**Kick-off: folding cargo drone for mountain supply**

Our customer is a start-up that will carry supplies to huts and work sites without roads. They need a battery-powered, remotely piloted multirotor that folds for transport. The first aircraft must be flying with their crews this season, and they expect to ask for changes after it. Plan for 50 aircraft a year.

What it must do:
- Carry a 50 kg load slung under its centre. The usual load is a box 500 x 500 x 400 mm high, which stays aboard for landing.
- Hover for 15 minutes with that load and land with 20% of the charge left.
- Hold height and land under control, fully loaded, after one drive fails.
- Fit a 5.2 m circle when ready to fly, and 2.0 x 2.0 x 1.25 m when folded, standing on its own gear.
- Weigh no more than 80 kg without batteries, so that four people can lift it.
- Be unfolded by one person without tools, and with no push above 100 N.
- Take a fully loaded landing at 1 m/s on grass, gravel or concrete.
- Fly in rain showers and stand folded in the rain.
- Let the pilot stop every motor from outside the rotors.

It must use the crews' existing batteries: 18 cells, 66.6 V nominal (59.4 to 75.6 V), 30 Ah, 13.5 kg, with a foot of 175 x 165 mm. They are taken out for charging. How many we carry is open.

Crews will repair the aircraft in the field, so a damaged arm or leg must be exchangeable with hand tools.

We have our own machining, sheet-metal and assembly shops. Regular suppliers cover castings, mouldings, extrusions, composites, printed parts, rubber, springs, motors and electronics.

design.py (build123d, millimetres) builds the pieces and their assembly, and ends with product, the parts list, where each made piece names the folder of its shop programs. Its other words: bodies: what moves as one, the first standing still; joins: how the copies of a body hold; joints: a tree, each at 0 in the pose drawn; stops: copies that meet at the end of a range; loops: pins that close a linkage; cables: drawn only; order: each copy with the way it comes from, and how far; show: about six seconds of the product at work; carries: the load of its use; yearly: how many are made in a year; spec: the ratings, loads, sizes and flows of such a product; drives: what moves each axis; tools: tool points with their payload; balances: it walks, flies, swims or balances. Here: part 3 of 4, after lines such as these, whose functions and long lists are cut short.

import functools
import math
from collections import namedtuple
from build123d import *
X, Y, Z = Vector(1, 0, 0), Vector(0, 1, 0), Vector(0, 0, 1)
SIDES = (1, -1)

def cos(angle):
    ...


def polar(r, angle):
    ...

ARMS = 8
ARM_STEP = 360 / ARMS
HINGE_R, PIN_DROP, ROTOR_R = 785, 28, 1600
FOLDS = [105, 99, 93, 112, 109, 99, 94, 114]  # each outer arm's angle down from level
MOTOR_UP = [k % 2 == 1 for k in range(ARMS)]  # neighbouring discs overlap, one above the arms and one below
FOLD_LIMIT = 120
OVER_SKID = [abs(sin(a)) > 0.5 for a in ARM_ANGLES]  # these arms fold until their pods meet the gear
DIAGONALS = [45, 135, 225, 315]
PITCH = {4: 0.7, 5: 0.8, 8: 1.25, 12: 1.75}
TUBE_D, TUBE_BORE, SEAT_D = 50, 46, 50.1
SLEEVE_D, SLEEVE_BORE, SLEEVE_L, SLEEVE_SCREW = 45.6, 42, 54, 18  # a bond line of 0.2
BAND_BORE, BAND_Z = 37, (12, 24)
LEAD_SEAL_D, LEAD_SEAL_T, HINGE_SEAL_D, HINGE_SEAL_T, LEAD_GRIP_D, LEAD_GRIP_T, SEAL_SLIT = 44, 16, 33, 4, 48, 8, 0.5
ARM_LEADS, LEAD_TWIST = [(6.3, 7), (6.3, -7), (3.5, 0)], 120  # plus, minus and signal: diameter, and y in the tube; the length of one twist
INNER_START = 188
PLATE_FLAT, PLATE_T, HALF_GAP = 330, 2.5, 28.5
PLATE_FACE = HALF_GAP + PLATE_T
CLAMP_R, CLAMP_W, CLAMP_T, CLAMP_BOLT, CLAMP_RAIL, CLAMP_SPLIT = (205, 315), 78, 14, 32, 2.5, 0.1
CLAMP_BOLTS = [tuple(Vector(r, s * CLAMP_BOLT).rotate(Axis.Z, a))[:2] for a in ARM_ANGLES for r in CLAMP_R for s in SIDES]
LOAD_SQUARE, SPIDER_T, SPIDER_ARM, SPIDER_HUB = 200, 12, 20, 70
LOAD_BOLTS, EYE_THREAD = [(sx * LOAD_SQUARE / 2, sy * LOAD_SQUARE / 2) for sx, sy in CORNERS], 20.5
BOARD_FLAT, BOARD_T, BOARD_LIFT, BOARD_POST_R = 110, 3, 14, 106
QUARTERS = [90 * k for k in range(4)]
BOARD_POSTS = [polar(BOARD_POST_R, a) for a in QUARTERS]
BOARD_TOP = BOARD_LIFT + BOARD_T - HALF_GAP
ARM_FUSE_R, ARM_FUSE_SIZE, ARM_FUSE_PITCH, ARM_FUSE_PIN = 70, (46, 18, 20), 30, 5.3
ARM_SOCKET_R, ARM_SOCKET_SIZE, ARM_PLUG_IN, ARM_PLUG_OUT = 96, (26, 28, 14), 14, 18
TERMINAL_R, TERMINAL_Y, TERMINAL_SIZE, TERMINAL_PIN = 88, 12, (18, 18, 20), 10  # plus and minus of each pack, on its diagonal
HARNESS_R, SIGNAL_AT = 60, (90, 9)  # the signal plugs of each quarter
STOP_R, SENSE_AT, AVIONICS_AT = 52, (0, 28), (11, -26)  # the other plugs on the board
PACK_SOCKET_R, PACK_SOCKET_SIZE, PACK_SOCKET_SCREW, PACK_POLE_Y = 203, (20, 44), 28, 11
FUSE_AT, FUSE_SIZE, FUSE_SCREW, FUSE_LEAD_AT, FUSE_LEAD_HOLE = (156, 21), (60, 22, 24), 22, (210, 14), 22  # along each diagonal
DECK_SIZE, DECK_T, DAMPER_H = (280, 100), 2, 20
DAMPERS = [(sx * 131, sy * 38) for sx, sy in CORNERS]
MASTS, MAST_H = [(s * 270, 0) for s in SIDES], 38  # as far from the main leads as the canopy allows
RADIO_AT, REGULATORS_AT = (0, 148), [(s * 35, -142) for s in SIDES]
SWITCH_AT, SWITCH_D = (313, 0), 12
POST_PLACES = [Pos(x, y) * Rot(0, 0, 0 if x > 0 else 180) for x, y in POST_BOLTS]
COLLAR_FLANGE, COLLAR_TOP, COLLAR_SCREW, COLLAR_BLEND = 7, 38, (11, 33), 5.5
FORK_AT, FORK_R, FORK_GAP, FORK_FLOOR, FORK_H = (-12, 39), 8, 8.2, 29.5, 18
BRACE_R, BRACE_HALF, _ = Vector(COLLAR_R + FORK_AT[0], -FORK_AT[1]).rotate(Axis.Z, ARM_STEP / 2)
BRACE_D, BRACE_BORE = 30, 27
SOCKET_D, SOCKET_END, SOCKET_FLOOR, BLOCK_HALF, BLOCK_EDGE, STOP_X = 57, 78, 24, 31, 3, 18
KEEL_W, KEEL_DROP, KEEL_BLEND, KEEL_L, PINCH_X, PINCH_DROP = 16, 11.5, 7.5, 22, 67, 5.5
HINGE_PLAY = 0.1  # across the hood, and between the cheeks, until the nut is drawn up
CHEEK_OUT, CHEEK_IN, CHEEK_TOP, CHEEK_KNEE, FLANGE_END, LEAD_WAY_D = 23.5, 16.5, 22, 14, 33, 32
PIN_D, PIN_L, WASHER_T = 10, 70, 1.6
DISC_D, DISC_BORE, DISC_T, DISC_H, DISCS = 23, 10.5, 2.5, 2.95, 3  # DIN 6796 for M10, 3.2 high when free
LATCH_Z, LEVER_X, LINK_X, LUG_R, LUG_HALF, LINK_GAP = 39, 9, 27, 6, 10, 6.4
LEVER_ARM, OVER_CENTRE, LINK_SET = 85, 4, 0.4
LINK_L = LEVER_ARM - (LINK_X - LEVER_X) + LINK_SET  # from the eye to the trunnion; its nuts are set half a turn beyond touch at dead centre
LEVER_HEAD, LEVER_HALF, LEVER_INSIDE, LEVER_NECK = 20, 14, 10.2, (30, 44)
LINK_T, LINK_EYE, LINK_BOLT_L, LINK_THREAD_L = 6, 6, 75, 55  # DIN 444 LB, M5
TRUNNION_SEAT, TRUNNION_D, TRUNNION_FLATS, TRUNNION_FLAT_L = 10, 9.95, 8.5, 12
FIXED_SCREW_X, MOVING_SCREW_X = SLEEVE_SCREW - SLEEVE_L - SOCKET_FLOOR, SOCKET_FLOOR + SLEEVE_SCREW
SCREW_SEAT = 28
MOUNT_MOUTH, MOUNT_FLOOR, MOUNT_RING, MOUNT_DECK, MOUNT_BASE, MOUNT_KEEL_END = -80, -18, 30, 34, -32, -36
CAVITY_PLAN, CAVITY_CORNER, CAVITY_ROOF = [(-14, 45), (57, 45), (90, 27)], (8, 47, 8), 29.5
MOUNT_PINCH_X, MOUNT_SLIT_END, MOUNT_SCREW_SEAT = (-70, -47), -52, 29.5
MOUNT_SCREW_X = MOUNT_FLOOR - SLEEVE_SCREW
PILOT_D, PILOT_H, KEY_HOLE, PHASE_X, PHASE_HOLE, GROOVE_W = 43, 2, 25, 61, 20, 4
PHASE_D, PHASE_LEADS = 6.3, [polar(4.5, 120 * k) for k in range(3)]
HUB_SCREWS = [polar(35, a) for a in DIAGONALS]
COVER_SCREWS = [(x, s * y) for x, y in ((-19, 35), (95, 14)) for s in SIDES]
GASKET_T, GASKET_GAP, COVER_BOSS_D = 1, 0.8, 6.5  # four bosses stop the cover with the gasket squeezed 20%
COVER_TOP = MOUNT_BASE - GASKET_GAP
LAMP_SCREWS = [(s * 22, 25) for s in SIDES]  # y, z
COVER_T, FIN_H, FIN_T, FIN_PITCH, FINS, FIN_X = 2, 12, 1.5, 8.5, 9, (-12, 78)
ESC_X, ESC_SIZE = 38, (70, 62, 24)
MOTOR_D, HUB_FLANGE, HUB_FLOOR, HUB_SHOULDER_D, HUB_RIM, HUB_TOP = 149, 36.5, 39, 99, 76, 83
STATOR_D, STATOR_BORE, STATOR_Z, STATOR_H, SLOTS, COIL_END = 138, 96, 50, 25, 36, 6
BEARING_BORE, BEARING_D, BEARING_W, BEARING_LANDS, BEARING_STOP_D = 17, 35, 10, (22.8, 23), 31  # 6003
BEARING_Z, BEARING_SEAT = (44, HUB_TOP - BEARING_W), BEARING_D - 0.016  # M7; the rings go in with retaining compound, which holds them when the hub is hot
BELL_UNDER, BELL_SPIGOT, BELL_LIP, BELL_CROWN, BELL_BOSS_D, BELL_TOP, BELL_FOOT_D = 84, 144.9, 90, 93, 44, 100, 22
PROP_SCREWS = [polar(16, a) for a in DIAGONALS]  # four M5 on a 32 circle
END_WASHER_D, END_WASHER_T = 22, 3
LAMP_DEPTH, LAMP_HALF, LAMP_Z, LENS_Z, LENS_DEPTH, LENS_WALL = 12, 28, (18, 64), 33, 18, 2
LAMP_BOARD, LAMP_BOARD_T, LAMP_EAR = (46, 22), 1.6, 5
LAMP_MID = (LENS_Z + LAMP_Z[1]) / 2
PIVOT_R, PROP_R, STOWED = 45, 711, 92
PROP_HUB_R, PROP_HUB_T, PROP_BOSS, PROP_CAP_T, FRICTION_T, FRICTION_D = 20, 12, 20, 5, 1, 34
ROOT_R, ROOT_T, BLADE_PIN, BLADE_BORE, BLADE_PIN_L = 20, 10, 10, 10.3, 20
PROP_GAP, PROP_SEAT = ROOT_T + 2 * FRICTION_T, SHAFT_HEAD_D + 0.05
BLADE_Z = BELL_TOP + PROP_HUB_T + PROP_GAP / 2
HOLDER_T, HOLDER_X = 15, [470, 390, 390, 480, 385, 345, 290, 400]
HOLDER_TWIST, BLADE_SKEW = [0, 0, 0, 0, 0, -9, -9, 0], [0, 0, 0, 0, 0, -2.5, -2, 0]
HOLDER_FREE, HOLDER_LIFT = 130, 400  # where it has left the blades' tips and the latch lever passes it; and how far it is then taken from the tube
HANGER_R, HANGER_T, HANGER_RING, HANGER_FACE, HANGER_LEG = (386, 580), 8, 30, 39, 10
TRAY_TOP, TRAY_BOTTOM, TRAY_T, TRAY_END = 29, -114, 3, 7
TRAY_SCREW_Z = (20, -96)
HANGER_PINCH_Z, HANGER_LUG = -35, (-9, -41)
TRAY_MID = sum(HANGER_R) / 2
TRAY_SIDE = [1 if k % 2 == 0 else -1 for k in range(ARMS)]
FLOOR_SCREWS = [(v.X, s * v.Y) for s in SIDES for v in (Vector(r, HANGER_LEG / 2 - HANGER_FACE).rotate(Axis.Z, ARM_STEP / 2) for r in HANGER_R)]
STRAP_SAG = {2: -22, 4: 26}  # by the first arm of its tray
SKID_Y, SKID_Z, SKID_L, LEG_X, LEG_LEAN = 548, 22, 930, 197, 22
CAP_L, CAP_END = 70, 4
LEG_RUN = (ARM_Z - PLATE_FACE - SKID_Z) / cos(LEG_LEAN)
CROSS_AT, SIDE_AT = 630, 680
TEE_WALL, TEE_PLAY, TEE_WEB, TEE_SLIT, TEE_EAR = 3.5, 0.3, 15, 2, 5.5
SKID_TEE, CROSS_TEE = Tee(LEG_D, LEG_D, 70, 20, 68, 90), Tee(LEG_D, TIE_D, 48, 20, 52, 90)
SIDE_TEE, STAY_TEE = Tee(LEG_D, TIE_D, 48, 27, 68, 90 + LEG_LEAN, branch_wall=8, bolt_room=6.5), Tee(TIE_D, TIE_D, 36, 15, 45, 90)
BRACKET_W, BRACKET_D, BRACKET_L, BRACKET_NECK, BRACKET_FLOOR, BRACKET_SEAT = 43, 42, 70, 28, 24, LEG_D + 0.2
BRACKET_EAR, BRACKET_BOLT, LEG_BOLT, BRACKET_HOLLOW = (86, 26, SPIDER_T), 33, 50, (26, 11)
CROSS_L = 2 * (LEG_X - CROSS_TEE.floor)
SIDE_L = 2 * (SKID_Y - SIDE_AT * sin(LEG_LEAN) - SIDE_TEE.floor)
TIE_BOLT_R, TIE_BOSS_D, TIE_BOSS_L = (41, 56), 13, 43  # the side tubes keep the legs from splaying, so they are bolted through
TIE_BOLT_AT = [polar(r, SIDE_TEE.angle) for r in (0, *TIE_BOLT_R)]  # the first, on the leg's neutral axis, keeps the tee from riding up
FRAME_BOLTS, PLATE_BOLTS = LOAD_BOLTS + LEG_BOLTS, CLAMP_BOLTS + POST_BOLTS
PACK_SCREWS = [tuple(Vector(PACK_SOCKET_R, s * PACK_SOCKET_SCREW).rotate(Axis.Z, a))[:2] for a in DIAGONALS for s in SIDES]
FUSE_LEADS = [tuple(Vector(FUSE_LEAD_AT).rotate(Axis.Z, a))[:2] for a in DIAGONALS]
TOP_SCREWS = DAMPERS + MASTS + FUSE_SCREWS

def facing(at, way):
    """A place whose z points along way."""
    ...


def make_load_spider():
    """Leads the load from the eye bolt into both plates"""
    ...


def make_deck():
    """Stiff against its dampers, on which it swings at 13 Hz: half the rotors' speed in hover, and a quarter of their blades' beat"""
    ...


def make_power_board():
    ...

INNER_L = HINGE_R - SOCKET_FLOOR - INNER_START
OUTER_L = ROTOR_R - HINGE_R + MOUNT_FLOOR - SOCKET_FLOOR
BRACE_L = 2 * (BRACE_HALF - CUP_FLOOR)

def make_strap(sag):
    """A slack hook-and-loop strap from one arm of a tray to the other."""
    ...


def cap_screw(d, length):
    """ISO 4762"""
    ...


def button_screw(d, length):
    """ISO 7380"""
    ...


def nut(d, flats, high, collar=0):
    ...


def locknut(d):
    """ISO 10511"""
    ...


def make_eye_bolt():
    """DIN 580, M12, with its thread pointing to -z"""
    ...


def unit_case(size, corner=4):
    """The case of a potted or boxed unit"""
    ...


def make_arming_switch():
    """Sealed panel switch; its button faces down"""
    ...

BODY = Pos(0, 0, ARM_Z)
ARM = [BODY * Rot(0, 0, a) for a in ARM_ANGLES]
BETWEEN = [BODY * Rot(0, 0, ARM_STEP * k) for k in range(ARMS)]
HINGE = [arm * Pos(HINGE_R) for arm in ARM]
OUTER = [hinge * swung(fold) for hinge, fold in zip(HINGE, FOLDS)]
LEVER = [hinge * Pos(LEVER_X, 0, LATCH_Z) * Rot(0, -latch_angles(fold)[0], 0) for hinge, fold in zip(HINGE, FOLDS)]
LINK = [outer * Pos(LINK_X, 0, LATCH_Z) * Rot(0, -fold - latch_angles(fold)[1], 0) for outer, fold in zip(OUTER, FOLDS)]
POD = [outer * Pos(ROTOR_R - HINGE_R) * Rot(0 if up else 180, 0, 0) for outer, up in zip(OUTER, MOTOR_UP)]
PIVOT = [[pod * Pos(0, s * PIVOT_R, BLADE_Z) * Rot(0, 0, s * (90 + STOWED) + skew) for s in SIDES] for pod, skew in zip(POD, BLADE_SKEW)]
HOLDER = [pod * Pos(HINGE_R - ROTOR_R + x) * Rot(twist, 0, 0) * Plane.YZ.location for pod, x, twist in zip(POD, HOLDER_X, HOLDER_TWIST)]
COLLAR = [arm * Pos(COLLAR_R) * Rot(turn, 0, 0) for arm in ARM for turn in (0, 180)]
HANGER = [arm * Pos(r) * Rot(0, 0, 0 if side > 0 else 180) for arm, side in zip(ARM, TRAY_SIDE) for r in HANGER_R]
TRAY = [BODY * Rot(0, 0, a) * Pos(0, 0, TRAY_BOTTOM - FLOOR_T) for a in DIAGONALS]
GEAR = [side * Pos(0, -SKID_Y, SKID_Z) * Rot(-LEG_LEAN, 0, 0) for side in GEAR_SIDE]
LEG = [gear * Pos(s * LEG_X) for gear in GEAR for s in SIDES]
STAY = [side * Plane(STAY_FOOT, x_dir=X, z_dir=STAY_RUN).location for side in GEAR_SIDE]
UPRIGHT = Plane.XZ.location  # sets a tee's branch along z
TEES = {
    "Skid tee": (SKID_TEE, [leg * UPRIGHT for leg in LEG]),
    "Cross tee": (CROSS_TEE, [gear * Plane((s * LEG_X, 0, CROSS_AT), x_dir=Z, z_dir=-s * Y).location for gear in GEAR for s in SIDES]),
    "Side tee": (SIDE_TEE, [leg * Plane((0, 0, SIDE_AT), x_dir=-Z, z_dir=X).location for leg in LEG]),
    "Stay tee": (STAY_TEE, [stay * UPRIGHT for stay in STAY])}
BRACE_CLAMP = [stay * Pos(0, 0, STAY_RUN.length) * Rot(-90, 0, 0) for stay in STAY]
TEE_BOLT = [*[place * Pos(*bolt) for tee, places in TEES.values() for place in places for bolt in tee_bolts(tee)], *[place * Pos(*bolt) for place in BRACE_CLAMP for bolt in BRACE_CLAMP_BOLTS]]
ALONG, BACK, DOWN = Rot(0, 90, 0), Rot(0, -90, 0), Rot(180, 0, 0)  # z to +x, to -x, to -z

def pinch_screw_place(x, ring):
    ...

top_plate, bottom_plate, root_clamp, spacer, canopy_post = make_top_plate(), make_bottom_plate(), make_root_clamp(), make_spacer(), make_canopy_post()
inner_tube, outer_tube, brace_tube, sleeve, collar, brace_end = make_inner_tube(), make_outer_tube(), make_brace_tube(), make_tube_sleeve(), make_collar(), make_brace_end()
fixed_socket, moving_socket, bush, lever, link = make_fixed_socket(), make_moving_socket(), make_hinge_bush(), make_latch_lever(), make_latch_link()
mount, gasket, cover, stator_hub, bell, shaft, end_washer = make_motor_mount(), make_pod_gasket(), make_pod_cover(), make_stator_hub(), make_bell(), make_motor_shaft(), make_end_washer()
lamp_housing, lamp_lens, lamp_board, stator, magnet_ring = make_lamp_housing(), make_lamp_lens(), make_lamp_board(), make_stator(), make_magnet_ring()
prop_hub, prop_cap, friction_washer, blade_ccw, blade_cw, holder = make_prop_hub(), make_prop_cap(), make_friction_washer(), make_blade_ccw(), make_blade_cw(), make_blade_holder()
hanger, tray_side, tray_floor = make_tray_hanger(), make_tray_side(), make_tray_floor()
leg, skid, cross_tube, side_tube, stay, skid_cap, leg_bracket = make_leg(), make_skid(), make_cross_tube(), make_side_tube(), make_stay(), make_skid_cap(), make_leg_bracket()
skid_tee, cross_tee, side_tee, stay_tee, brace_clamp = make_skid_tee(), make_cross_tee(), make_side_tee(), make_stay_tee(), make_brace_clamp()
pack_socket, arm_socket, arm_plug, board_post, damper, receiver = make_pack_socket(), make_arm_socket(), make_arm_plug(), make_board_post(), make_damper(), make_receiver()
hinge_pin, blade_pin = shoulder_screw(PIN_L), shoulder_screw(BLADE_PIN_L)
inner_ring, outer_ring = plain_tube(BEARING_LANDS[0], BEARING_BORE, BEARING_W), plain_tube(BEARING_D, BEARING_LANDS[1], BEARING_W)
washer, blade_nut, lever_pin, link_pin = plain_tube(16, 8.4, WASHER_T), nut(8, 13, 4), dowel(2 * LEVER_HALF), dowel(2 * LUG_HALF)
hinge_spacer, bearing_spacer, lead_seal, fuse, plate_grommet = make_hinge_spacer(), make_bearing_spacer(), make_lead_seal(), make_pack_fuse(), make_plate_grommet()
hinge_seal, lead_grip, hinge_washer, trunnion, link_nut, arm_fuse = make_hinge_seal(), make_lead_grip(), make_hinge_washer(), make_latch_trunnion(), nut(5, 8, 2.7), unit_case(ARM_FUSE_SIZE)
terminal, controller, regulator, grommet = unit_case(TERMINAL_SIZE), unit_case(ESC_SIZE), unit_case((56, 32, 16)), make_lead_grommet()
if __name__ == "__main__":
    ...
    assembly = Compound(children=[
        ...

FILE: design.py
        *[arm * Rot(turn, 0, 0) * root_clamp for turn in (180, 0) for arm in ARM],  # Root clamp
        *[arm * Rot(turn, 0, 0) * Pos(CLAMP_R[0], 0, PLATE_FACE) * button_screw(5, 10) for turn in (180, 0) for arm in ARM],  # Root screw
        *[BODY * Pos(*p, PLATE_FACE) * cap_screw(5, 70) for p in PLATE_BOLTS],  # Plate bolt
        *[BODY * Pos(*p, -PLATE_FACE) * DOWN * locknut(5) for p in PLATE_BOLTS],  # Plate nut
        *[BODY * Pos(*p, -HALF_GAP) * spacer for p in FRAME_BOLTS],  # Spacer
        *[BODY * Pos(*p, PLATE_FACE) * washer for p in FRAME_BOLTS],  # Frame washer
        *[BODY * Pos(*p, PLATE_FACE + WASHER_T) * cap_screw(8, 90) for p in FRAME_BOLTS],  # Frame bolt
        *[BODY * Pos(*p, -PLATE_FACE - SPIDER_T) * DOWN * locknut(8) for p in FRAME_BOLTS],  # Frame nut
        BODY * Pos(0, 0, -PLATE_FACE - SPIDER_T) * make_load_spider(),  # Load spider-1
        BODY * Pos(0, 0, -PLATE_FACE - SPIDER_T) * DOWN * make_eye_bolt(),  # Load eye-1
        BODY * Pos(0, 0, -PLATE_FACE) * nut(12, 18, 6),  # Eye nut-1

        *[BODY * Pos(*p, -HALF_GAP) * board_post for p in BOARD_POSTS],  # Board post
        BODY * Pos(0, 0, BOARD_TOP - BOARD_T) * make_power_board(),  # Power board-1
        *[BODY * Pos(*p, BOARD_TOP) * button_screw(4, 8) for p in BOARD_POSTS],  # Board screw
        *[BODY * Rot(0, 0, a) * Pos(TERMINAL_R, s * TERMINAL_Y, BOARD_TOP) * terminal for a in DIAGONALS for s in SIDES],  # Pack terminal
        *[arm * Pos(ARM_FUSE_R, 0, BOARD_TOP) * arm_fuse for arm in ARM],  # Arm fuse
        *[arm * Pos(ARM_SOCKET_R, 0, BOARD_TOP) * arm_socket for arm in ARM],  # Arm socket
        *[arm * Pos(ARM_SOCKET_R, 0, BOARD_TOP) * arm_plug for arm in ARM],  # Arm plug
        *[BODY * Rot(0, 0, a) * Pos(PACK_SOCKET_R, 0, -HALF_GAP) * pack_socket for a in DIAGONALS],  # Pack socket
        *[BODY * Pos(*p, -PLATE_FACE) * DOWN * button_screw(4, 8) for p in BOARD_POSTS + PACK_SCREWS],  # Underside screw
        BODY * Pos(*SWITCH_AT, -PLATE_FACE) * make_arming_switch(),  # Arming switch-1
        BODY * Pos(*SWITCH_AT, -HALF_GAP) * nut(SWITCH_D, 14, 3),  # Switch nut-1
        *[BODY * Pos(*p, PLATE_FACE) * damper for p in DAMPERS],  # Damper
        *[BODY * Pos(*p, PLATE_FACE) * receiver for p in MASTS],  # Receiver
        *[BODY * Pos(*p, HALF_GAP) * DOWN * button_screw(4, 8) for p in TOP_SCREWS],  # Avionics screw
        *[BODY * Rot(0, 0, a) * Pos(*FUSE_AT, PLATE_FACE) * fuse for a in DIAGONALS],  # Pack fuse
        *[BODY * Pos(*p, PLATE_FACE) * plate_grommet for p in FUSE_LEADS],  # Plate grommet
        BODY * Pos(0, 0, PLATE_FACE + DAMPER_H) * make_deck(),  # Deck-1
        *[BODY * Pos(*p, PLATE_FACE + DAMPER_H + DECK_T) * button_screw(4, 8) for p in DAMPERS],  # Deck screw
        BODY * Pos(0, 0, PLATE_FACE + DAMPER_H + DECK_T) * unit_case((94, 58, 26)),  # Flight controller-1
        BODY * Pos(*RADIO_AT, PLATE_FACE) * unit_case((84, 44, 20)),  # Radio-1
        *[BODY * Pos(*p, PLATE_FACE) * regulator for p in REGULATORS_AT],  # Regulator

        *[arm * Pos(INNER_START) * ALONG * inner_tube for arm in ARM],  # Inner tube
        *[arm * Pos(INNER_START) * ALONG * lead_grip for arm in ARM],  # Lead grip
        *[place * sleeve for k in range(ARMS) for place in (
            HINGE[k] * Pos(-SOCKET_FLOOR - SLEEVE_L) * ALONG, OUTER[k] * Pos(SOCKET_FLOOR) * ALONG, POD[k] * Pos(MOUNT_FLOOR) * BACK)],  # Tube sleeve
        *[place * collar for place in COLLAR],  # Collar
        *[place * facing((s * COLLAR_SCREW[0], COLLAR_FLANGE, COLLAR_SCREW[1]), Y) * cap_screw(4, 14) for place in COLLAR for s in SIDES],  # Collar screw
        *[place * facing((BRACE_R, -BRACE_L / 2, 0), Y) * brace_tube for place in BETWEEN],  # Brace tube
        *[place * Pos(BRACE_R, s * BRACE_HALF) * Rot(0, 0, -s * 90) * brace_end for place in BETWEEN for s in SIDES],  # Brace end
        *[place * Pos(BRACE_R, s * BRACE_HALF, FORK_H / 2) * button_screw(5, 25) for place in BETWEEN for s in SIDES],  # Brace bolt
        *[place * Pos(BRACE_R, s * BRACE_HALF, -FORK_H / 2) * DOWN * locknut(5) for place in BETWEEN for s in SIDES],  # Brace nut

        *[hinge * fixed_socket for hinge in HINGE],  # Fixed socket
        *[outer * moving_socket for outer in OUTER],  # Moving socket
        *[place * cap_screw(5, 16) for k in range(ARMS) for place in (
            HINGE[k] * pinch_screw_place(-PINCH_X, SOCKET_D / 2), OUTER[k] * pinch_screw_place(PINCH_X, SOCKET_D / 2),
            *[POD[k] * pinch_screw_place(x, MOUNT_RING) for x in MOUNT_PINCH_X])],  # Pinch screw
        *[place * facing((x, s * SCREW_SEAT, 0), s * Y) * button_screw(4, 10) for k in range(ARMS) for place, x in ((HINGE[k], FIXED_SCREW_X), (OUTER[k], MOVING_SCREW_X)) for s in SIDES],  # Side screw
        *[outer * facing((0, s * CHEEK_OUT, -PIN_DROP), s * Y) * bush for outer in OUTER for s in SIDES],  # Hinge bush
        *[hinge * facing((0, -BLOCK_HALF, -PIN_DROP), -Y) * hinge_pin for hinge in HINGE],  # Hinge pin
        *[outer * facing((0, HINGE_PLAY / 2 - CHEEK_IN, -PIN_DROP), Y) * hinge_spacer for outer in OUTER],  # Hinge spacer
        *[hinge * facing((0, BLOCK_HALF + (n + n % 2) * DISC_H, -PIN_DROP), -Y if n % 2 else Y) * hinge_washer for hinge in HINGE for n in range(DISCS)],  # Hinge washer
        *[hinge * facing((0, BLOCK_HALF + DISCS * DISC_H, -PIN_DROP), Y) * locknut(8) for hinge in HINGE],  # Hinge nut
        *[outer * Pos(STOP_X + 1) * ALONG * hinge_seal for outer in OUTER],  # Hinge seal
        *[place * lever for place in LEVER],  # Latch lever
        *[place * ALONG * link for place in LINK],  # Latch link
        *[place * Pos(LINK_L) * Plane.XZ.location * trunnion for place in LINK],  # Latch trunnion
        *[place * facing((LINK_L + s * TRUNNION_FLATS / 2, 0, 0), s * X) * link_nut for place in LINK for s in SIDES],  # Link nut
        *[place * facing((0, -LEVER_HALF, 0), Y) * lever_pin for place in LEVER],  # Lever pin
        *[outer * facing((LINK_X, -LUG_HALF, LATCH_Z), Y) * link_pin for outer in OUTER],  # Link pin
        *[outer * Pos(SOCKET_FLOOR) * ALONG * outer_tube for outer in OUTER],  # Outer tube

        *[pod * mount for pod in POD],  # Motor mount
        *[pod * facing((MOUNT_SCREW_X, s * MOUNT_SCREW_SEAT, 0), s * Y) * button_screw(4, 12) for pod in POD for s in SIDES],  # Mount screw
        *[pod * Pos(MOUNT_FLOOR - BAND_Z[0]) * ALONG * lead_seal for pod in POD],  # Lead seal
        *[pod * Pos(0, 0, MOUNT_BASE - GASKET_T) * gasket for pod in POD],  # Pod gasket
        *[pod * Pos(0, 0, COVER_TOP) * cover for pod in POD],  # Pod cover
        *[pod * Pos(*p, COVER_TOP - COVER_T) * DOWN * button_screw(4, 10) for pod in POD for p in COVER_SCREWS],  # Cover screw
        *[pod * Pos(ESC_X, 0, COVER_TOP) * controller for pod in POD],  # Speed controller
        *[pod * stator_hub for pod in POD],  # Stator hub
        *[pod * Pos(*p, HUB_FLOOR) * cap_screw(5, 16) for pod in POD for p in HUB_SCREWS],  # Hub screw
        *[pod * Pos(PHASE_X, 0, CAVITY_ROOF) * grommet for pod in POD],  # Lead grommet
        *[pod * stator for pod in POD],  # Stator
        *[pod * Pos(0, 0, z) * outer_ring for pod in POD for z in BEARING_Z],  # Bearing outer ring
        *[pod * Pos(0, 0, z) * inner_ring for pod in POD for z in BEARING_Z],  # Bearing inner ring
        *[pod * magnet_ring for pod in POD],  # Magnet ring
        *[pod * bell for pod in POD],  # Bell
        *[pod * shaft for pod in POD],  # Motor shaft
        *[pod * Pos(0, 0, (sum(BEARING_Z) + BEARING_W) / 2) * bearing_spacer for pod in POD],  # Bearing spacer
        *[pod * Pos(0, 0, BEARING_Z[0] - END_WASHER_T) * end_washer for pod in POD],  # End washer
        *[pod * Pos(0, 0, BEARING_Z[0] - END_WASHER_T) * DOWN * button_screw(8, 16) for pod in POD],  # Shaft screw
        *[pod * Pos(MOUNT_MOUTH) * lamp_housing for pod in POD],  # Lamp housing
        *[pod * Pos(MOUNT_MOUTH) * lamp_lens for pod in POD],  # Lamp lens

        *[pod * Plane((MOUNT_MOUTH - LAMP_DEPTH + LAMP_BOARD_T, 0, LAMP_MID), x_dir=Y, z_dir=-X).location * lamp_board for pod in POD],  # Lamp board
        *[pod * facing((MOUNT_MOUTH - LAMP_EAR, y, z), -X) * button_screw(4, 12) for pod in POD for y, z in LAMP_SCREWS],  # Lamp screw

        *[pod * Pos(0, 0, BELL_TOP) * prop_hub for pod in POD],  # Prop hub
        *[pod * Pos(0, 0, BLADE_Z + PROP_GAP / 2) * prop_cap for pod in POD],  # Prop cap
        *[pod * Pos(*p, BLADE_Z + PROP_GAP / 2 + PROP_CAP_T) * cap_screw(5, 40) for pod in POD for p in PROP_SCREWS],  # Prop screw
        *[pivot * Pos(0, 0, PROP_GAP / 2 + PROP_CAP_T) * blade_pin for pair in PIVOT for pivot in pair],  # Blade pin
        *[pivot * Pos(0, 0, BELL_TOP - BLADE_Z) * DOWN * blade_nut for pair in PIVOT for pivot in pair],  # Blade nut
        *[pivot * Pos(0, 0, z) * friction_washer for pair in PIVOT for pivot in pair for z in (-PROP_GAP / 2, ROOT_T / 2)],  # Friction washer
        *[pivot * blade_ccw for pair, up in zip(PIVOT, MOTOR_UP) if up for pivot in pair],  # Blade CCW
        *[pivot * DOWN * blade_cw for pair, up in zip(PIVOT, MOTOR_UP) if not up for pivot in pair],  # Blade CW
        *[place * holder for place in HOLDER],  # Blade holder

        *[place * hanger for place in HANGER],  # Tray hanger
        *[place * facing((0, HANGER_LUG[0], HANGER_PINCH_Z), -Y) * cap_screw(4, 16) for place in HANGER],  # Hanger screw
        *[arm * Pos(TRAY_MID, side * (HANGER_FACE + TRAY_T / 2)) * UPRIGHT * tray_side for arm, side in zip(ARM, TRAY_SIDE)],  # Tray side
        *[place * facing((0, HANGER_FACE + TRAY_T, z), Y) * button_screw(4, 10) for place in HANGER for z in TRAY_SCREW_Z],  # Tray screw
        *[tray * tray_floor for tray in TRAY],  # Tray floor
        *[tray * Pos(*p) * DOWN * button_screw(4, 10) for tray in TRAY for p in FLOOR_SCREWS],  # Floor screw
        BETWEEN[3] * make_strap(STRAP_SAG[2]),  # Far strap-1
        BETWEEN[5] * make_strap(STRAP_SAG[4]),  # Near strap-1

        *[gear * Pos(-SKID_L / 2) * ALONG * skid for gear in GEAR],  # Skid
        *[gear * facing((s * SKID_L / 2, 0, 0), s * X) * skid_cap for gear in GEAR for s in SIDES],  # Skid cap
        *[place * Pos(0, 0, SKID_TEE.floor) * leg for place in LEG],  # Leg
        *[gear * Pos(-CROSS_L / 2, 0, CROSS_AT) * ALONG * cross_tube for gear in GEAR],  # Cross tube
        *[Plane((s * LEG_X, -SIDE_L / 2, SKID_Z + SIDE_AT * cos(LEG_LEAN)), x_dir=X, z_dir=Y).location * side_tube for s in SIDES],  # Side tube
        *[place * Pos(*p, TIE_BOSS_L / 2) * cap_screw(5, 50) for place in TEES["Side tee"][1] for p in TIE_BOLT_AT],  # Tie bolt
        *[place * Pos(*p, -TIE_BOSS_L / 2) * DOWN * locknut(5) for place in TEES["Side tee"][1] for p in TIE_BOLT_AT],  # Tie nut
        *[place * Pos(0, 0, STAY_TEE.floor) * stay for place in STAY],  # Stay
        *[place * skid_tee for place in TEES["Skid tee"][1]],  # Skid tee
        *[place * cross_tee for place in TEES["Cross tee"][1]],  # Cross tee
        *[place * side_tee for place in TEES["Side tee"][1]],  # Side tee
        *[place * stay_tee for place in TEES["Stay tee"][1]],  # Stay tee
        *[place * Rot(0, turn, 0) * brace_clamp for place in BRACE_CLAMP for turn in (0, 180)],  # Brace clamp
        *[place * Pos(0, 0, TEE_WEB / 2) * button_screw(4, 20) for place in TEE_BOLT],  # Tee bolt
        *[place * Pos(0, 0, -TEE_WEB / 2) * DOWN * locknut(4) for place in TEE_BOLT],  # Tee nut
        *[place * Pos(0, 0, LEG_RUN) * leg_bracket for place in LEG],  # Leg bracket
        *[place * facing((BRACKET_D / 2, 0, LEG_RUN - LEG_BOLT), X) * cap_screw(5, 50) for place in LEG],  # Leg bolt
        *[place * facing((-BRACKET_D / 2, 0, LEG_RUN - LEG_BOLT), -X) * locknut(5) for place in LEG],  # Leg nut
    ])


# ================================================================ Product
def nth(name, *numbers):
    return [f"{name}-{n}" for n in numbers]


def every(name, count):
    return nth(name, *range(1, count + 1))


def own(k, name, each=1):
    """The copies of a piece that belong to arm, leg or side k."""
    return nth(name, *range(k * each + 1, (k + 1) * each + 1))


def one(k, name):
    return f"{name}-{k + 1}"


def spot(place, x=0, y=0, z=0):
    return [round(v, 3) for v in (place * Pos(x, y, z)).position]


def way(place, toward):
    return [round(v, 6) for v in (place * Pos(toward)).position - place.position]


def put(copies, place=Location(), toward=Z, travel=30):
    return {"put": [copies] if isinstance(copies, str) else list(copies), "from": way(place, toward), "travel": travel}


def made(finish, material, *names):
    return {name: {"folder": name.lower().replace(" ", "_"), "material": material, "finish": finish} for name in names}


def bought(what, finish, material, grams, **more):
    return {"bought": what, "finish": finish, "material": material, "grams": grams, **more}


def thread(male, d, start, end, x=0, y=0, pitch=None):
    return {"male": male, "d": d, "pitch": pitch or PITCH[d], "from": [x, y, start], "to": [x, y, end]}


def carbon_tube(d, bore, length):
    what = f"roll-wrapped carbon fibre tube {d} x {bore} with a glass ply on both faces, ground to h9, {length:.0f} long, cut and drilled to order"
    return bought(what, "#2b2d31 paint", "carbon fibre", round(math.pi / 4 * (d * d - bore * bore) * length * 0.00155))


def blades_of(k):
    return own(k // 2, "Blade CCW" if MOTOR_UP[k] else "Blade CW", 2)


ANODISED, BLACK_PLASTIC = "#2e3035 anodised aluminium", "#232428 plastic"
MOTOR = "frameless outrunner motor 138 x 25, 45 rpm/V, 70 V, 3 kW rated, 6 kW peak"
pieces = {
    **made("#1638a8 plastic", "ASA", "Canopy"),
    **made(BLACK_PLASTIC, "phenolic laminate", "Tray side"),
    **made(ANODISED, "aluminium 6061-T6", "Root clamp", "Canopy post", "Collar", "Brace end", "Motor mount", "Pod cover", "Stator hub", "Bell", "Deck", "Tube sleeve",
           "Tray hanger", "Skid", "Cross tube", "Side tube", "Stay", "Leg bracket", "Spacer", "Hinge spacer", "Fixed socket", "Moving socket", "Prop hub", "Prop cap", "Load spider"),
    **made(ANODISED, "aluminium 7075-T6", "Top plate", "Bottom plate", "Leg", "Latch lever"),
    **made(ANODISED, "aluminium 5052-H32", "Tray floor"),
    **made("aluminium", "aluminium 6061-T6", "Bearing spacer"),
    **made("bronze", "phosphor bronze", "Hinge bush"),
    **made("stainless steel", "stainless steel 304", "End washer"),
    **made("stainless steel", "stainless steel 303", "Motor shaft", "Latch trunnion"),
    **made(BLACK_PLASTIC, "PA12", "Skid tee", "Cross tee", "Side tee", "Stay tee", "Brace clamp", "Lamp housing"),
    **made("white plastic", "PA12", "Lamp lens"),
    **made(BLACK_PLASTIC, "acetal (POM)", "Friction washer"),
    **made("#3a3d42 plastic", "foam", "Blade holder"),
    **made("#3a3d42 rubber", "silicone", "Pod gasket"),
    **made("black rubber", "rubber EPDM", "Lead seal", "Hinge seal", "Lead grip", "Skid cap"),
    **made("green", "FR4", "Power board", "Lamp board"),
    "Inner tube": carbon_tube(TUBE_D, TUBE_BORE, INNER_L), "Outer tube": carbon_tube(TUBE_D, TUBE_BORE, OUTER_L), "Brace tube": carbon_tube(BRACE_D, BRACE_BORE, BRACE_L),
    **{f"Blade {hand}": bought(f"56 x 20 inch folding propeller blade, {hand}", "#1e1f22 plastic", "carbon-filled nylon", 320) for hand in ("CCW", "CW")},
    "Stator": bought(MOTOR, "copper", "electrical steel M270-35A", 1150), "Magnet ring": bought(MOTOR, "#232428 paint", "steel", 540),
    "Speed controller": bought("potted sensorless motor controller 80 V, 120 A rated and 200 A peak in the phases, with PWM input, 12 V lamp output and potted-in leads", "black plastic", "epoxy", 270),
    "Bearing outer ring": {"bought": "BEARING 6003"}, "Bearing inner ring": {"bought": "BEARING 6003"},  # 2RS C3: two rubber seals
    "Lead grommet": bought("sealing insert for three 6.3 mm leads in a 20 mm hole", "black rubber", "rubber EPDM", 2.5),
    "Plate grommet": bought("sleeve grommet 18 x 22", "black rubber", "rubber EPDM", 0.9),
    "Pack fuse": bought("bolt-down fuse 175 A 125 V DC in a covered holder with brass inserts", "black plastic", "PA6-GF30", 55, threads=[thread(False, 4, 0, 7, x=s * FUSE_SCREW) for s in SIDES]),
    "Pack terminal": bought("M8 board terminal 250 A with its screw, under an insulating boot", "black rubber", "brass", 22),
    "Arm fuse": bought("bolt-down fuse 100 A 125 V DC in a covered board holder", "black plastic", "PA6-GF30", 28),
    "Hinge pin": bought("ISO 7379 shoulder screw 10 x 70, M8, zinc flake", "zinc steel", "steel", 57, threads=[thread(True, 8, -PIN_L, -PIN_L - 13)]),
    "Hinge washer": bought("DIN 6796 conical spring washer 10.5 x 23 x 2.5, 3.2 high when free, zinc flake", "zinc steel", "spring steel", 6.5),
    "Latch link": bought("DIN 444 LB eye bolt M5 x 75, A2", "stainless steel", "stainless steel", 14, threads=[thread(True, 5, LINK_BOLT_L - LINK_THREAD_L, LINK_BOLT_L)]),
    "Blade pin": bought("ISO 7379 shoulder screw 10 x 20, M8, black zinc flake", "blackened steel", "steel", 27, threads=[thread(True, 8, -BLADE_PIN_L, -BLADE_PIN_L - 13)]),
    "Load eye": bought("DIN 580 eye bolt M12", "zinc steel", "steel", 170, threads=[thread(True, 12, 0, -EYE_THREAD)]),
    "Pack socket": bought("finger-safe anti-spark socket in a panel flange with brass inserts, 180 A, 400 A peak", "yellow plastic", "PA6", 60, threads=[thread(False, 4, 0, 6, y=s * PACK_SOCKET_SCREW) for s in SIDES]),
    "Arm socket": bought("keyed finger-safe two-pole board socket 110 A 150 V", "yellow plastic", "PA6", 18),
    "Arm plug": bought("keyed latching two-pole cable plug 110 A 150 V", "yellow plastic", "PA6", 18),
    "Board post": bought("hexagon spacer M4 x 14", "brass", "brass", 5, threads=[thread(False, 4, 0, BOARD_LIFT)]),
    "Damper": bought("hollow silicone damping ball 15 x 20 with two M4 inserts, 0.4 N/mm", "black rubber", "silicone", 4, threads=[thread(False, 4, 0, 6.5), thread(False, 4, DAMPER_H, DAMPER_H - 6.5)]),
    "Receiver": bought("satellite receiver for two-antenna heading, with compass, on a mast with a brass insert, 5 V 0.2 A", "white plastic", "ABS", 60, threads=[thread(False, 4, 0, 10)]),
    "Flight controller": bought("flight controller with three inertial units, barometers, eight PWM outputs and a pulse input, 5 V 1.5 A", "#b9bcc2 paint", "aluminium", 130),
    "Radio": bought("1.4 GHz control and data radio with patch antenna and a latching stop relay, 12 V 0.7 A", "#55585e paint", "aluminium", 110),
    "Regulator": bought("step-down regulator 80 V to 12 V 3 A and 5 V 3 A", "#55585e paint", "aluminium", 45),
    "Arming switch": bought("sealed latching push switch 12 mm, 24 V 2 A", "red plastic", "stainless steel", 12, threads=[thread(True, SWITCH_D, 0, 12, pitch=0.75)]),
    "Switch nut": bought("panel nut M12 x 0.75", "stainless steel", "stainless steel", 1.3, threads=[thread(False, SWITCH_D, 0, 3, pitch=0.75)]),
    "Far strap": bought("hook-and-loop strap 25 x 650", "#3a3d42 fabric", "fabric", 15), "Near strap": bought("hook-and-loop strap 25 x 650", "#3a3d42 fabric", "fabric", 15),
    **{name: {"bought": size, "finish": finish} for finish, sizes in {
        "stainless steel": {
            "Plate bolt": "ISO4762 M5x70", "Plate nut": "ISO10511 M5", "Frame bolt": "ISO4762 M8x90", "Frame nut": "ISO10511 M8", "Eye nut": "ISO4035 M12",
            "Board screw": "ISO7380 M4x8", "Underside screw": "ISO7380 M4x8", "Avionics screw": "ISO7380 M4x8", "Deck screw": "ISO7380 M4x8",
            "Root screw": "ISO7380 M5x10", "Link nut": "ISO4035 M5", "Side screw": "ISO7380 M4x10", "Mount screw": "ISO7380 M4x12", "Frame washer": "ISO7089 M8", "Blade nut": "ISO4035 M8", "Lever pin": "ISO2338 5x28", "Link pin": "ISO2338 5x20",
            "Cover screw": "ISO7380 M4x10", "Hub screw": "ISO4762 M5x16", "Shaft screw": "ISO7380 M8x16", "Lamp screw": "ISO7380 M4x12", "Prop screw": "ISO4762 M5x40",
            "Leg bolt": "ISO4762 M5x50", "Leg nut": "ISO10511 M5"},
        "zinc steel": {"Hinge nut": "ISO10511 M8"},
        "blackened steel": {
            "Tie bolt": "ISO4762 M5x50", "Tie nut": "ISO10511 M5",
            "Canopy screw": "ISO7380 M4x10", "Collar screw": "ISO4762 M4x14", "Brace bolt": "ISO7380 M5x25", "Brace nut": "ISO10511 M5", "Pinch screw": "ISO4762 M5x16",
            "Hanger screw": "ISO4762 M4x16", "Tray screw": "ISO7380 M4x10", "Floor screw": "ISO7380 M4x10", "Tee bolt": "ISO7380 M4x20", "Tee nut": "ISO10511 M4"}}.items()
       for name, size in sizes.items()}}

bodies, joins, joints, loops, stops, drives, cables = {"frame": ["Bottom plate-1"]}, [], [], [], [], [], []
raised, level, spread, holders_off, holders_away, spinning = {}, {}, {}, {}, ({}, {}), {}
for k, fold in enumerate(FOLDS):
    n, arm, hinge, outer, pod = k + 1, ARM[k], HINGE[k], OUTER[k], POD[k]
    sleeves, pinch, side_screws, washers = own(k, "Tube sleeve", 3), own(k, "Pinch screw", 4), own(k, "Side screw", 4), own(k, "Friction washer", 4)
    bodies[f"arm {n}"] = [
        *[one(k, name) for name in ("Moving socket", "Link pin", "Outer tube", "Motor mount", "Pod gasket", "Pod cover", "Speed controller",
                                    "Stator hub", "Stator", "Lead grommet", "Lead seal", "Hinge seal", "Hinge spacer", "Lamp housing", "Lamp lens", "Lamp board")],
        *sleeves[1:], *pinch[1:], *side_screws[2:], *own(k, "Mount screw", 2), *own(k, "Hinge bush", 2),
        *own(k, "Cover screw", 4), *own(k, "Hub screw", 4), *own(k, "Bearing outer ring", 2), *own(k, "Lamp screw", 2)]
    bodies[f"lever {n}"] = [one(k, "Latch lever"), one(k, "Lever pin")]
    bodies[f"link {n}"] = [one(k, "Latch link"), one(k, "Latch trunnion"), *own(k, "Link nut", 2)]
    bodies[f"rotor {n}"] = [
        *[one(k, name) for name in ("Bell", "Magnet ring", "Motor shaft", "Bearing spacer", "End washer", "Shaft screw", "Prop hub", "Prop cap")],
        *own(k, "Bearing inner ring", 2), *own(k, "Prop screw", 4), *own(k, "Blade pin", 2), *own(k, "Blade nut", 2), *washers]
    bodies[f"holder {n}"] = [one(k, "Blade holder")]
    joins += [
        *[[s, one(k, tube), "glue"] for s, tube in zip(sleeves, ("Inner tube", "Outer tube", "Outer tube"))],
        *[[c, one(k, "Inner tube"), "clamp"] for c in (*own(k, "Collar", 2), *own(k, "Tray hanger", 2), one(k, "Fixed socket"))],
        *[[one(k, c), one(k, "Outer tube"), "clamp"] for c in ("Moving socket", "Motor mount")],
        *[[end, one(k, "Brace tube"), "glue"] for end in own(k, "Brace end", 2)],
        *[[b, one(k, "Moving socket"), "press"] for b in (*own(k, "Hinge bush", 2), one(k, "Link pin"))],
        *[[ring, one(k, seat), "press"] for name, seat in (("Bearing outer ring", "Stator hub"), ("Bearing inner ring", "Motor shaft")) for ring in own(k, name, 2)],
        *[[one(k, a), one(k, b), how] for a, b, how in (
            ("Stator", "Stator hub", "glue"), ("Magnet ring", "Bell", "glue"), ("Motor shaft", "Bell", "press"), ("Speed controller", "Pod cover", "glue"),
            ("Lamp lens", "Lamp housing", "glue"), ("Lead grommet", "Motor mount", "press"), ("Lever pin", "Latch lever", "press"),
            ("Hinge seal", "Moving socket", "press"), ("Lead grip", "Inner tube", "press"))],
        [one(k, "Lead seal"), sleeves[2], "press"], *[[one(k, part), "Power board-1", "solder"] for part in ("Arm socket", "Arm fuse", "Pack terminal")],
        [one(k, "Arm plug"), one(k, "Arm socket"), "snap"]]

    across, up = way(hinge, Y), 1 if MOTOR_UP[k] else -1
    raised[f"fold {n}"], level[f"fold {n}"], spinning[f"rotor {n}"] = 2 - fold, -fold, 1440
    holders_off[f"holder {n}.slide"], holders_away[MOTOR_UP[k]][f"holder {n}.turn"] = HOLDER_X[k] - HOLDER_FREE, up * 180
    opened = {f"blade {n}{letter}": -s * STOWED - BLADE_SKEW[k] for letter, s in zip("ab", SIDES)}
    spread.update(opened)
    joints += [
        # Before flight the holder is slid off the blades, unhooked sideways from the tube, and lifted clear of the rotors
        {"name": f"holder {n}", "type": "turn-slide", "on": f"arm {n}", "moves": f"holder {n}", "at": spot(HOLDER[k], y=up * HOLDER_LIFT / 2), "axis": way(outer, -X),
         "range": {"slide": [0, HOLDER_X[k] - HOLDER_FREE], "turn": sorted([0, up * 180])}, "after": {f"holder {n}.slide": HOLDER_X[k] - HOLDER_FREE}, "loose": True},
        # The locknut presses the conical washers with 7.6 kN, so that both bushes' flanges hold 30 N m against the hood's ears; a folded arm asks 19 N m at most.
        {"name": f"fold {n}", "type": "hinge", "on": "frame", "moves": f"arm {n}", "at": spot(hinge, z=-PIN_DROP), "axis": across, "range": [-fold, 0 if OVER_SKID[k] else FOLD_LIMIT - fold],
         "holds_by": [own(k, "Hinge bush", 2)[0], one(k, "Fixed socket")]},
        # With the arm level, a push of 40 N takes the lever through dead centre, where the link bears 1.5 kN. 4 degrees further its pad lands on the lug;
        {"name": f"lever {n}", "type": "hinge", "on": "frame", "moves": f"lever {n}", "at": spot(LEVER[k]), "axis": across},
        {"name": f"link {n}", "type": "hinge", "on": f"arm {n}", "moves": f"link {n}", "at": spot(LINK[k]), "axis": across},
        {"name": f"rotor {n}", "type": "hinge", "on": f"arm {n}", "moves": f"rotor {n}", "at": spot(pod, z=BEARING_Z[1]), "axis": way(pod, Z), "after": {f"fold {n}": -fold, **opened}}]
    for letter, s, blade, pivot, washer in zip("ab", SIDES, blades_of(k), PIVOT[k], washers[::2]):
        bodies[f"blade {n}{letter}"] = [blade]
        joints.append({"name": f"blade {n}{letter}", "type": "hinge", "on": f"rotor {n}", "moves": f"blade {n}{letter}", "at": spot(pivot), "axis": way(pod, Z),
                       "range": sorted([0, -2 * s * STOWED - BLADE_SKEW[k]]), "after": {f"fold {n}": -fold}, "holds_by": [washer, blade]})
    loops.append({"between": [f"lever {n}", f"link {n}"], "at": spot(LEVER[k], LEVER_ARM), "axis": across})
    stops.append({"joint": f"fold {n}", "at": -fold, "between": [one(k, "Moving socket"), one(k, "Fixed socket")]})
    drives.append({"joint": f"rotor {n}", "by": [one(k, "Stator"), one(k, "Magnet ring")], "rated": 16, "peak": 25, "speed": 13200})

joins += [
    *[[a, b, "glue"] for a, b in (("Flight controller-1", "Deck-1"), ("Radio-1", "Top plate-1"), ("Regulator-1", "Top plate-1"), ("Regulator-2", "Top plate-1"))],  # foam tape, which peels off
    *[[grommet, "Top plate-1", "press"] for grommet in every("Plate grommet", 4)],
    *[[strap, tube, "tie"] for strap, tubes in (("Far strap-1", (3, 4)), ("Near strap-1", (5, 6))) for tube in nth("Inner tube", *tubes)],
    *[[one(k, tee), one(k, "Leg"), "clamp"] for k in range(4) for tee in ("Skid tee", "Cross tee", "Side tee")],
    *[[one(k, tee), one(k // 2, tube), "clamp"] for k in range(4) for tee, tube in (("Skid tee", "Skid"), ("Cross tee", "Cross tube"), ("Brace clamp", "Stay"))],
    *[[one(k, "Side tee"), f"Side tube-{tube}", "clamp"] for k, tube in enumerate((1, 2, 2, 1))],
    *[[one(k, "Brace clamp"), f"Brace tube-{tube}", "clamp"] for k, tube in enumerate((7, 7, 3, 3))],
    *[[one(k, "Stay tee"), one(k, tube), "clamp"] for k in range(2) for tube in ("Cross tube", "Stay")],
    *[[one(k, "Skid cap"), one(k // 2, "Skid"), "press"] for k in range(4)]]


# ---------------------------------------------------------------- Wiring
#   Each pack brings its own cell protection. Then: 180 A anti-spark socket, 175 A fuse, 6 AWG pair laid side by side, and booted 250 A terminals on the varnished power board
#   (86 A in hover, 198 A at peak). Unplugging the packs isolates everything.
#   Each arm: its own 100 A fuse and latching 110 A plug on the board, twisted 8 AWG pair (43 A in hover, 73 A with a rotor out, 99 A at peak), 120 A speed controller,
#   three 8 AWG phase leads (66 A in hover, 118 A at peak), stator. No encoders or brakes.
#   An arm's leads are potted into its controller and wear a braided sleeve through the hinge. They are fed in from the pod, plugs first, and come out that way.
#   The lead grip and the hinge seal hold them; between the two they lie in a loose coil, which takes up 45 mm as the arm is raised.
# 12 V, 3 A and 5 V, 3 A: two regulators on the board's fused outputs; both feed the flight controller, whose lead takes 12 V on to the radio.
# 12 V, 0.1 A: each speed controller feeds its lamp board.
# Signals: each controller has a PWM line of its own, from the flight controller over one of four leads to the board, and through a resistor into its arm. All plugs are sealed and latch.
#   Both receivers, the radio and the board's voltage divider plug into the flight controller. Heading comes from the two antennas; the leads put 4 uT on their compasses in hover.
# Stop: the arming switch, pushed in, or the radio's relay grounds all eight PWM lines through diodes, which stops the drives whatever the flight controller does.
#   The pilot releases the relay last and shuts it first, from outside the rotors. A fault in one arm's lead stops that arm only.
#   The radio's data lead carries the stop as well, and the flight controller then sets every drive to zero. The voltage divider's lead also brings it the stop line,
#   which a weak resistor pulls down: zero-thrust pulses must be missing there while the radio commands a stop, and all eight must appear on its release, before it arms.
#   The data lead also feeds the radio, so its loss takes both ways; the flight controller then lands the aircraft and sets every drive to zero.
def wire(d, colour, *runs):
    """Each run is a body, a place, and points with the wire's direction at them."""
    return {"d": d, "finish": f"{colour} rubber", "through": [[body, spot(place, *at), way(place, Vector(toward).normalized())] for body, place, points in runs for at, toward in points]}


ESC_TOP, DECK_TOP = COVER_TOP + ESC_SIZE[2], PLATE_FACE + DAMPER_H + DECK_T
for k in range(ARMS):
    arm = f"arm {k + 1}"
    plug_end, plug_z = ARM_SOCKET_R + ARM_SOCKET_SIZE[0] + ARM_PLUG_OUT, BOARD_TOP + ARM_SOCKET_SIZE[2] / 2
    aside = -1 if k % 2 == 0 else 1
    signal = Vector(SIGNAL_AT[0], -aside * SIGNAL_AT[1], BOARD_TOP + 1).rotate(Axis.Z, aside * ARM_STEP / 2)
    starts = [*[[((plug_end, y, plug_z), X)] for _, y in ARM_LEADS[:2]], [(tuple(signal), Z), ((ARM_SOCKET_R + 22, signal.Y / 2, 12), X)]]
    for (d, y), colour, start in zip(ARM_LEADS, ("red", "black", "grey"), starts):
        swirl = 2 * math.pi * y / LEAD_TWIST
        twist = [((CLAMP_R[0] + LEAD_TWIST * a / 360, *polar(y, a)), (1, *polar(swirl, a + 90))) for a in range(90, 4 * 360, 90) if y]
        cables.append(wire(
            d, colour, ("frame", ARM[k], [*start, ((INNER_START, y, 0), X), ((INNER_START + LEAD_GRIP_T, y, 0), X), *twist]), ("frame", HINGE[k], [((-70, y, 0), X), ((-6, y, 0), X)]),
            (arm, OUTER[k], [((10, y, 0), X), ((90, y, 0), X)]), (arm, OUTER[k] * Pos(ROTOR_R - HINGE_R), [((-90, y, 0), X), ((-40, y, 0), X), ((-16, y, 0), X)]),
            (arm, POD[k], [((24, (y if MOTOR_UP[k] else -y), ESC_TOP), (1, 0, -0.7))])))
    for (x, y), colour in zip(PHASE_LEADS, ("red", "yellow", "black")):
        cables.append(wire(PHASE_D, colour, (arm, POD[k], [((PHASE_X + x, y, z), Z) for z in (ESC_TOP, STATOR_Z - COIL_END)])))
    groove = MOUNT_DECK - GROOVE_W + 0.4
    cables.append(wire(2.2, "black", (arm, POD[k], [
        ((10, 14, ESC_TOP), Z), ((-3, 0, 18), Z - 0.3 * X), ((-16, 0, groove), -X), ((MOUNT_MOUTH + 2, 0, groove), -X), ((MOUNT_MOUTH - 8, 0, MOUNT_DECK + 6), Z - 0.1 * X),
        ((MOUNT_MOUTH - LAMP_DEPTH + LAMP_BOARD_T, 0, LAMP_MID), Z - 0.4 * X)])))
for angle in DIAGONALS:
    place, fuse_ends = BODY * Rot(0, 0, angle), [(FUSE_AT[0] + s * FUSE_SIZE[0] / 2, FUSE_AT[1], PLATE_FACE + 15) for s in SIDES]
    beside = [(x, y - FUSE_SIZE[1] / 2 - 5, z) for x, y, z in fuse_ends]
    rise = [[((PACK_SOCKET_R, s * PACK_POLE_Y, 19 - HALF_GAP), Z), ((FUSE_LEAD_AT[0], FUSE_LEAD_AT[1] + s * 4.2, HALF_GAP + PLATE_T / 2), Z - 0.3 * X)] for s in SIDES]
    drop = [((TERMINAL_R, s * TERMINAL_Y, BOARD_TOP + TERMINAL_SIZE[2]), -Z - X) for s in SIDES]
    cables += [
        wire(8, "red", ("frame", place, [*rise[0], (fuse_ends[0], -X)])), wire(8, "red", ("frame", place, [(fuse_ends[1], -X), drop[0]])),
        wire(8, "black", ("frame", place, [*rise[1], (beside[0], -X), (beside[1], -X), drop[1]]))]
for s, (x, y) in zip(SIDES, REGULATORS_AT):
    cables += [
        wire(3.5, "red", ("frame", BODY, [((s * AVIONICS_AT[0], AVIONICS_AT[1], BOARD_TOP + 1), Z), ((s * 20, -85, 25), Z - Y), ((x, y + 16, PLATE_FACE + 8), -Y)])),
        wire(3.5, "black", ("frame", BODY, [((x - s * 14, y + 16, PLATE_FACE + 8), Y), ((x - s * 14, -29, DECK_TOP + 14), Y)])),
        wire(3.5, "grey", ("frame", BODY, [((s * (MASTS[0][0] - 30), 0, PLATE_FACE + MAST_H - 11), -s * X), ((s * 47, 0, DECK_TOP + 20), -s * X)]))]
for angle, side in zip(QUARTERS, (47, 29, 47, 29)):
    cables.append(wire(3.5, "grey", ("frame", BODY * Rot(0, 0, angle), [((HARNESS_R, 0, BOARD_TOP + 1), Z), ((side + 28, 0, DECK_TOP - 4), Z), ((side, 0, DECK_TOP + 10), -X)])))
stop_plugs = [((*polar(STOP_R, angle), BOARD_TOP + 1), -Z) for angle in DIAGONALS[:2]]
cables += [
    wire(4, "grey", ("frame", BODY, [((0, RADIO_AT[1] - 22, PLATE_FACE + 10), -Y), ((0, 29, DECK_TOP + 20), -Y)])),
    wire(3, "grey", ("frame", BODY, [((*SENSE_AT, BOARD_TOP + 1), Z), ((20, 68, 38), Z), ((20, 29, DECK_TOP + 14), -Y)])),
    wire(3, "red", ("frame", BODY, [((*SWITCH_AT, 22 - PLATE_FACE), Z), ((SWITCH_AT[0] - 20, 0, 10), -X), ((BOARD_POST_R, 8, 18), -X), stop_plugs[0]])),
    wire(3, "red", ("frame", BODY, [((-30, RADIO_AT[1] - 22, PLATE_FACE + 10), -Y), ((-34, 70, 28), -Y - 0.3 * Z), stop_plugs[1]]))]


# ---------------------------------------------------------------- Order of assembly
def tee_steps(*numbers, nut_travel=10):
    """The bolts and nuts of these places in TEE_BOLT, which all look the same way."""
    place = TEE_BOLT[numbers[0]]
    return [put([one(i, "Tee bolt") for i in numbers], place, Z, 40), put([one(i, "Tee nut") for i in numbers], place, -Z, nut_travel)]


def gear_steps(g):
    gear, legs = GEAR[g], list(zip((2 * g, 2 * g + 1), SIDES))
    return [
        {"put": [one(g, "Cross tube")]}, put(one(g, "Stay tee"), gear, X, CROSS_L / 2 + 30), *[put(one(k, "Cross tee"), gear, s * X, 40) for k, s in legs],
        put(own(g, "Leg", 2), gear, -Z, LEG_RUN - CROSS_AT + 40), put(own(g, "Side tee", 2), gear, Z, LEG_RUN - SIDE_AT + 30), put(own(g, "Skid tee", 2), gear, -Z, 60),
        put(one(g, "Skid"), gear, X, SKID_L), *[put(one(k, "Skid cap"), gear, s * X, CAP_L + 10) for k, s in legs], put(own(g, "Leg bracket", 2), gear, Z, 60),
        put(own(g, "Leg bolt", 2), gear, X, 55), put(own(g, "Leg nut", 2), gear, -X, 12),
        *[step for k, _ in legs for first in (2 * k, 8 + 2 * k) for step in tee_steps(first, first + 1)]]


def centre_steps():
    """Pilots, pegs and spigots place all that stands between the plates. The clamps' nuts wait for the arms."""
    halves, plate_bolts, plate_nuts = every("Root clamp", 2 * ARMS), every("Plate bolt", len(PLATE_BOLTS)), every("Plate nut", len(PLATE_BOLTS))
    return [
        {"put": ["Bottom plate-1"]}, put(every("Pack socket", 4)), put(every("Board post", 4)), put(every("Underside screw", 12), toward=-Z, travel=15),
        put("Arming switch-1", toward=-Z), put("Switch nut-1"), put("@board"), put(every("Board screw", 4)),
        put(halves[:ARMS]), put(halves[ARMS:]), put(every("Spacer", 12)), put("@top"),
        *[put(one(k, "Canopy post"), place, X, 30) for k, place in enumerate(POST_PLACES)],
        put(plate_bolts, travel=80), put(plate_nuts[len(CLAMP_BOLTS):], toward=-Z, travel=25),
        put(every("Frame washer", 12)), put(every("Frame bolt", 12), travel=95), put("@load mount", toward=-Z), put(every("Frame nut", 4), toward=-Z, travel=16)]


def inner_arm_steps(k):
    arm = ARM[k]
    return [
        {"put": [one(k, "Inner tube")]}, put(own(k, "Tube sleeve", 3)[0], arm, X, 60), put(own(k, "Tray hanger", 2), arm, X, 400), put(one(k, "Fixed socket"), arm, X, 60),
        *[put(screw, arm, s * Y, 12) for screw, s in zip(own(k, "Side screw", 4), SIDES)], put(own(k, "Pinch screw", 4)[0], arm, Y, 25)]


def latch_steps(k):
    outer_nut, inner_nut = own(k, "Link nut", 2)
    return [
        grouped(f"link {k + 1}", [{"put": [one(k, "Latch link")]}, put(inner_nut, LINK[k], X, 20)]),
        {"put": [one(k, "Latch lever")]}, put(one(k, "Latch trunnion"), LEVER[k], Y, 32), put(f"@link {k + 1}", LINK[k], -X, 25),
        {"put": [outer_nut], "path": [way(LINK[k], 3.5 * X), way(LEVER[k], -25 * X), way(LEVER[k], -30 * Z)]}]


def rotor_steps(k):
    return [{"put": [one(k, "Bell")]}, put(one(k, "Motor shaft"), POD[k], Z, 65), put(one(k, "Magnet ring"), POD[k], -Z, 55)]


def propeller_steps(k):
    """Each pin sets its blade's friction, and the thin nut locks it."""
    pod, washers = POD[k], own(k, "Friction washer", 4)
    return [
        {"put": [one(k, "Prop hub")]}, put(washers[::2], pod, Z, 20), *[put(blade, pod, Z, 40) for blade in blades_of(k)[::-1 if MOTOR_UP[k] else 1]], put(washers[1::2], pod, Z, 10),
        put(one(k, "Prop cap"), pod, Z, 10), put(own(k, "Blade pin", 2), pod, Z, 40), put(own(k, "Blade nut", 2), pod, -Z, 10)]


def outer_arm_steps(k):
    """The controller's leads go through the tube while the pod is open; then both seals close round them, and the cover is shut."""
    outer, pod, sleeves, pinch = OUTER[k], POD[k], own(k, "Tube sleeve", 3), own(k, "Pinch screw", 4)
    rings = list(zip(own(k, "Bearing outer ring", 2), own(k, "Bearing inner ring", 2)))
    return [
        {"put": [one(k, "Stator hub")]}, put(rings[0], pod, -Z, 25), put(one(k, "Bearing spacer"), pod, Z, 35), put(rings[1], pod, Z, 15), put(one(k, "Stator"), pod, Z, 45), put(one(k, "Motor mount"), pod, -Z, 10),
        put(own(k, "Hub screw", 4), pod, Z, 60), put(f"@rotor set {k + 1}", pod, Z, 50),
        put(one(k, "End washer"), pod, -Z, 90), put(one(k, "Shaft screw"), pod, -Z, 100),
        put(one(k, "Lead grommet"), pod, -Z, 80),
        put(one(k, "Lamp housing"), pod, -X, 10), put(own(k, "Lamp screw", 2), pod, -X, 20), put(one(k, "Lamp board"), pod, -X, 10), put(one(k, "Lamp lens"), pod, -X, 10),
        put(f"@tube set {k + 1}", pod, -X, 100), *[put(screw, pod, s * Y, 15) for screw, s in zip(own(k, "Mount screw", 2), SIDES)], put(pinch[2:], pod, Y, 25),
        {"put": [one(k, "Lead seal")], "path": [way(pod, 28 * X), way(pod, -70 * Z)]}, put(one(k, "Hinge seal"), outer, -X, 45),
        put(one(k, "Pod gasket"), pod, -Z, 10), put(f"@controller {k + 1}", pod, -Z, 30), put(own(k, "Cover screw", 4), pod, -Z, 20),
        put(f"@propeller {k + 1}", pod, Z, 15), put(own(k, "Prop screw", 4), pod, Z, 45),
        {"put": [one(k, "Blade holder")], "path": [way(outer, (HOLDER_FREE - HOLDER_X[k]) * X), way(HOLDER[k], -90 * X)]}]


def tube_steps(k):
    outer, sleeves = OUTER[k], own(k, "Tube sleeve", 3)
    return [
        {"put": [one(k, "Outer tube")]}, put(sleeves[1], outer, -X, 60), put(sleeves[2], outer, X, 60), put(one(k, "Moving socket"), outer, -X, 60),
        *[put(screw, outer, s * Y, 12) for screw, s in zip(own(k, "Side screw", 4)[2:], SIDES)], put(own(k, "Pinch screw", 4)[1], outer, Y, 25),
        put(one(k, "Hinge spacer"), outer, -X, 35), *[put(bush, outer, s * Y, 12) for bush, s in zip(own(k, "Hinge bush", 2), SIDES)]]


def grouped(name, steps):
    return {"group": name, "steps": steps}


order = [
    *[grouped(f"gear {g + 1}", gear_steps(g)) for g in range(2)],
    {"put": ["@gear 1"]}, put(every("Side tube", 2), toward=Y, travel=40), put("@gear 2", toward=Y, travel=40),
    *[step for first in range(16, 24, 2) for step in tee_steps(first, first + 1, nut_travel=30)],
    *[put(own(g, name, 2 * len(TIE_BOLT_AT)), GEAR[g], s * X, 55) for g in range(2) for name, s in (("Tie bolt", 1), ("Tie nut", -1))],
    grouped("board", [{"put": ["Power board-1"]}, put(every("Pack terminal", 8)), put(every("Arm fuse", ARMS)), put(every("Arm socket", ARMS))]),
    grouped("top", [{"put": ["Top plate-1"]}, put(every("Damper", 4)), put(every("Receiver", 2)), put(every("Pack fuse", 4)), put(every("Plate grommet", 4)),
                    put(every("Avionics screw", len(TOP_SCREWS)), toward=-Z, travel=15)]),
    grouped("load mount", [{"put": ["Load spider-1"]}, put("Load eye-1", toward=-Z), put("Eye nut-1")]),
    grouped("centre", centre_steps()), put("@centre", travel=100), put(every("Frame nut", 12)[4:], toward=-Z, travel=16),
    *[step for k in range(ARMS) for step in (
        grouped(f"inner arm {k + 1}", inner_arm_steps(k)), put(f"@inner arm {k + 1}", ARM[k], X, 180),
        put(one(k, "Root screw"), toward=-Z, travel=15), put(one(ARMS + k, "Root screw"), travel=15), *[put(own(2 * k + n, "Plate nut", 2), toward=-Z, travel=25) for n in range(2)])],
    *[step for k in range(2 * ARMS) for step in (put(one(k, "Collar"), COLLAR[k], Y, 35),)],
    *[put(own(k, "Collar screw", 2), COLLAR[k], Y, 20) for k in range(2 * ARMS)],
    *[put(one(g, "Stay"), STAY[g], Z, 40) for g in range(2)],
    *[step for k in range(ARMS) for step in (
        grouped(f"brace {k + 1}", [{"put": [one(k, "Brace tube")]}, *[put(end, BETWEEN[k], s * Y, 35) for end, s in zip(own(k, "Brace end", 2), SIDES)]]),
        put(f"@brace {k + 1}", BETWEEN[k], X, 40))],
    put(every("Brace bolt", 2 * ARMS)), put(every("Brace nut", 2 * ARMS), toward=-Z, travel=10),

    *[put(half, BRACE_CLAMP[g], s * Z, 25) for g in range(2) for half, s in zip(own(g, "Brace clamp", 2), SIDES)],
    *tee_steps(24, 25), *tee_steps(26, 27), *tee_steps(28, 29, 30, 31), *tee_steps(32, 33, 34, 35),
    *[step for k in range(ARMS) for step in (put(one(k, "Tray side"), ARM[k], TRAY_SIDE[k] * Y, 10), put(own(k, "Tray screw", 4), ARM[k], TRAY_SIDE[k] * Y, 15))],
    *[step for k in range(4) for step in (put(one(k, "Tray floor"), TRAY[k], X - Z, 40), put(own(k, "Floor screw", 4), toward=-Z, travel=15))],
    *[put(own(k, "Hanger screw", 2), ARM[k], -TRAY_SIDE[k] * Y, 20) for k in range(ARMS)],
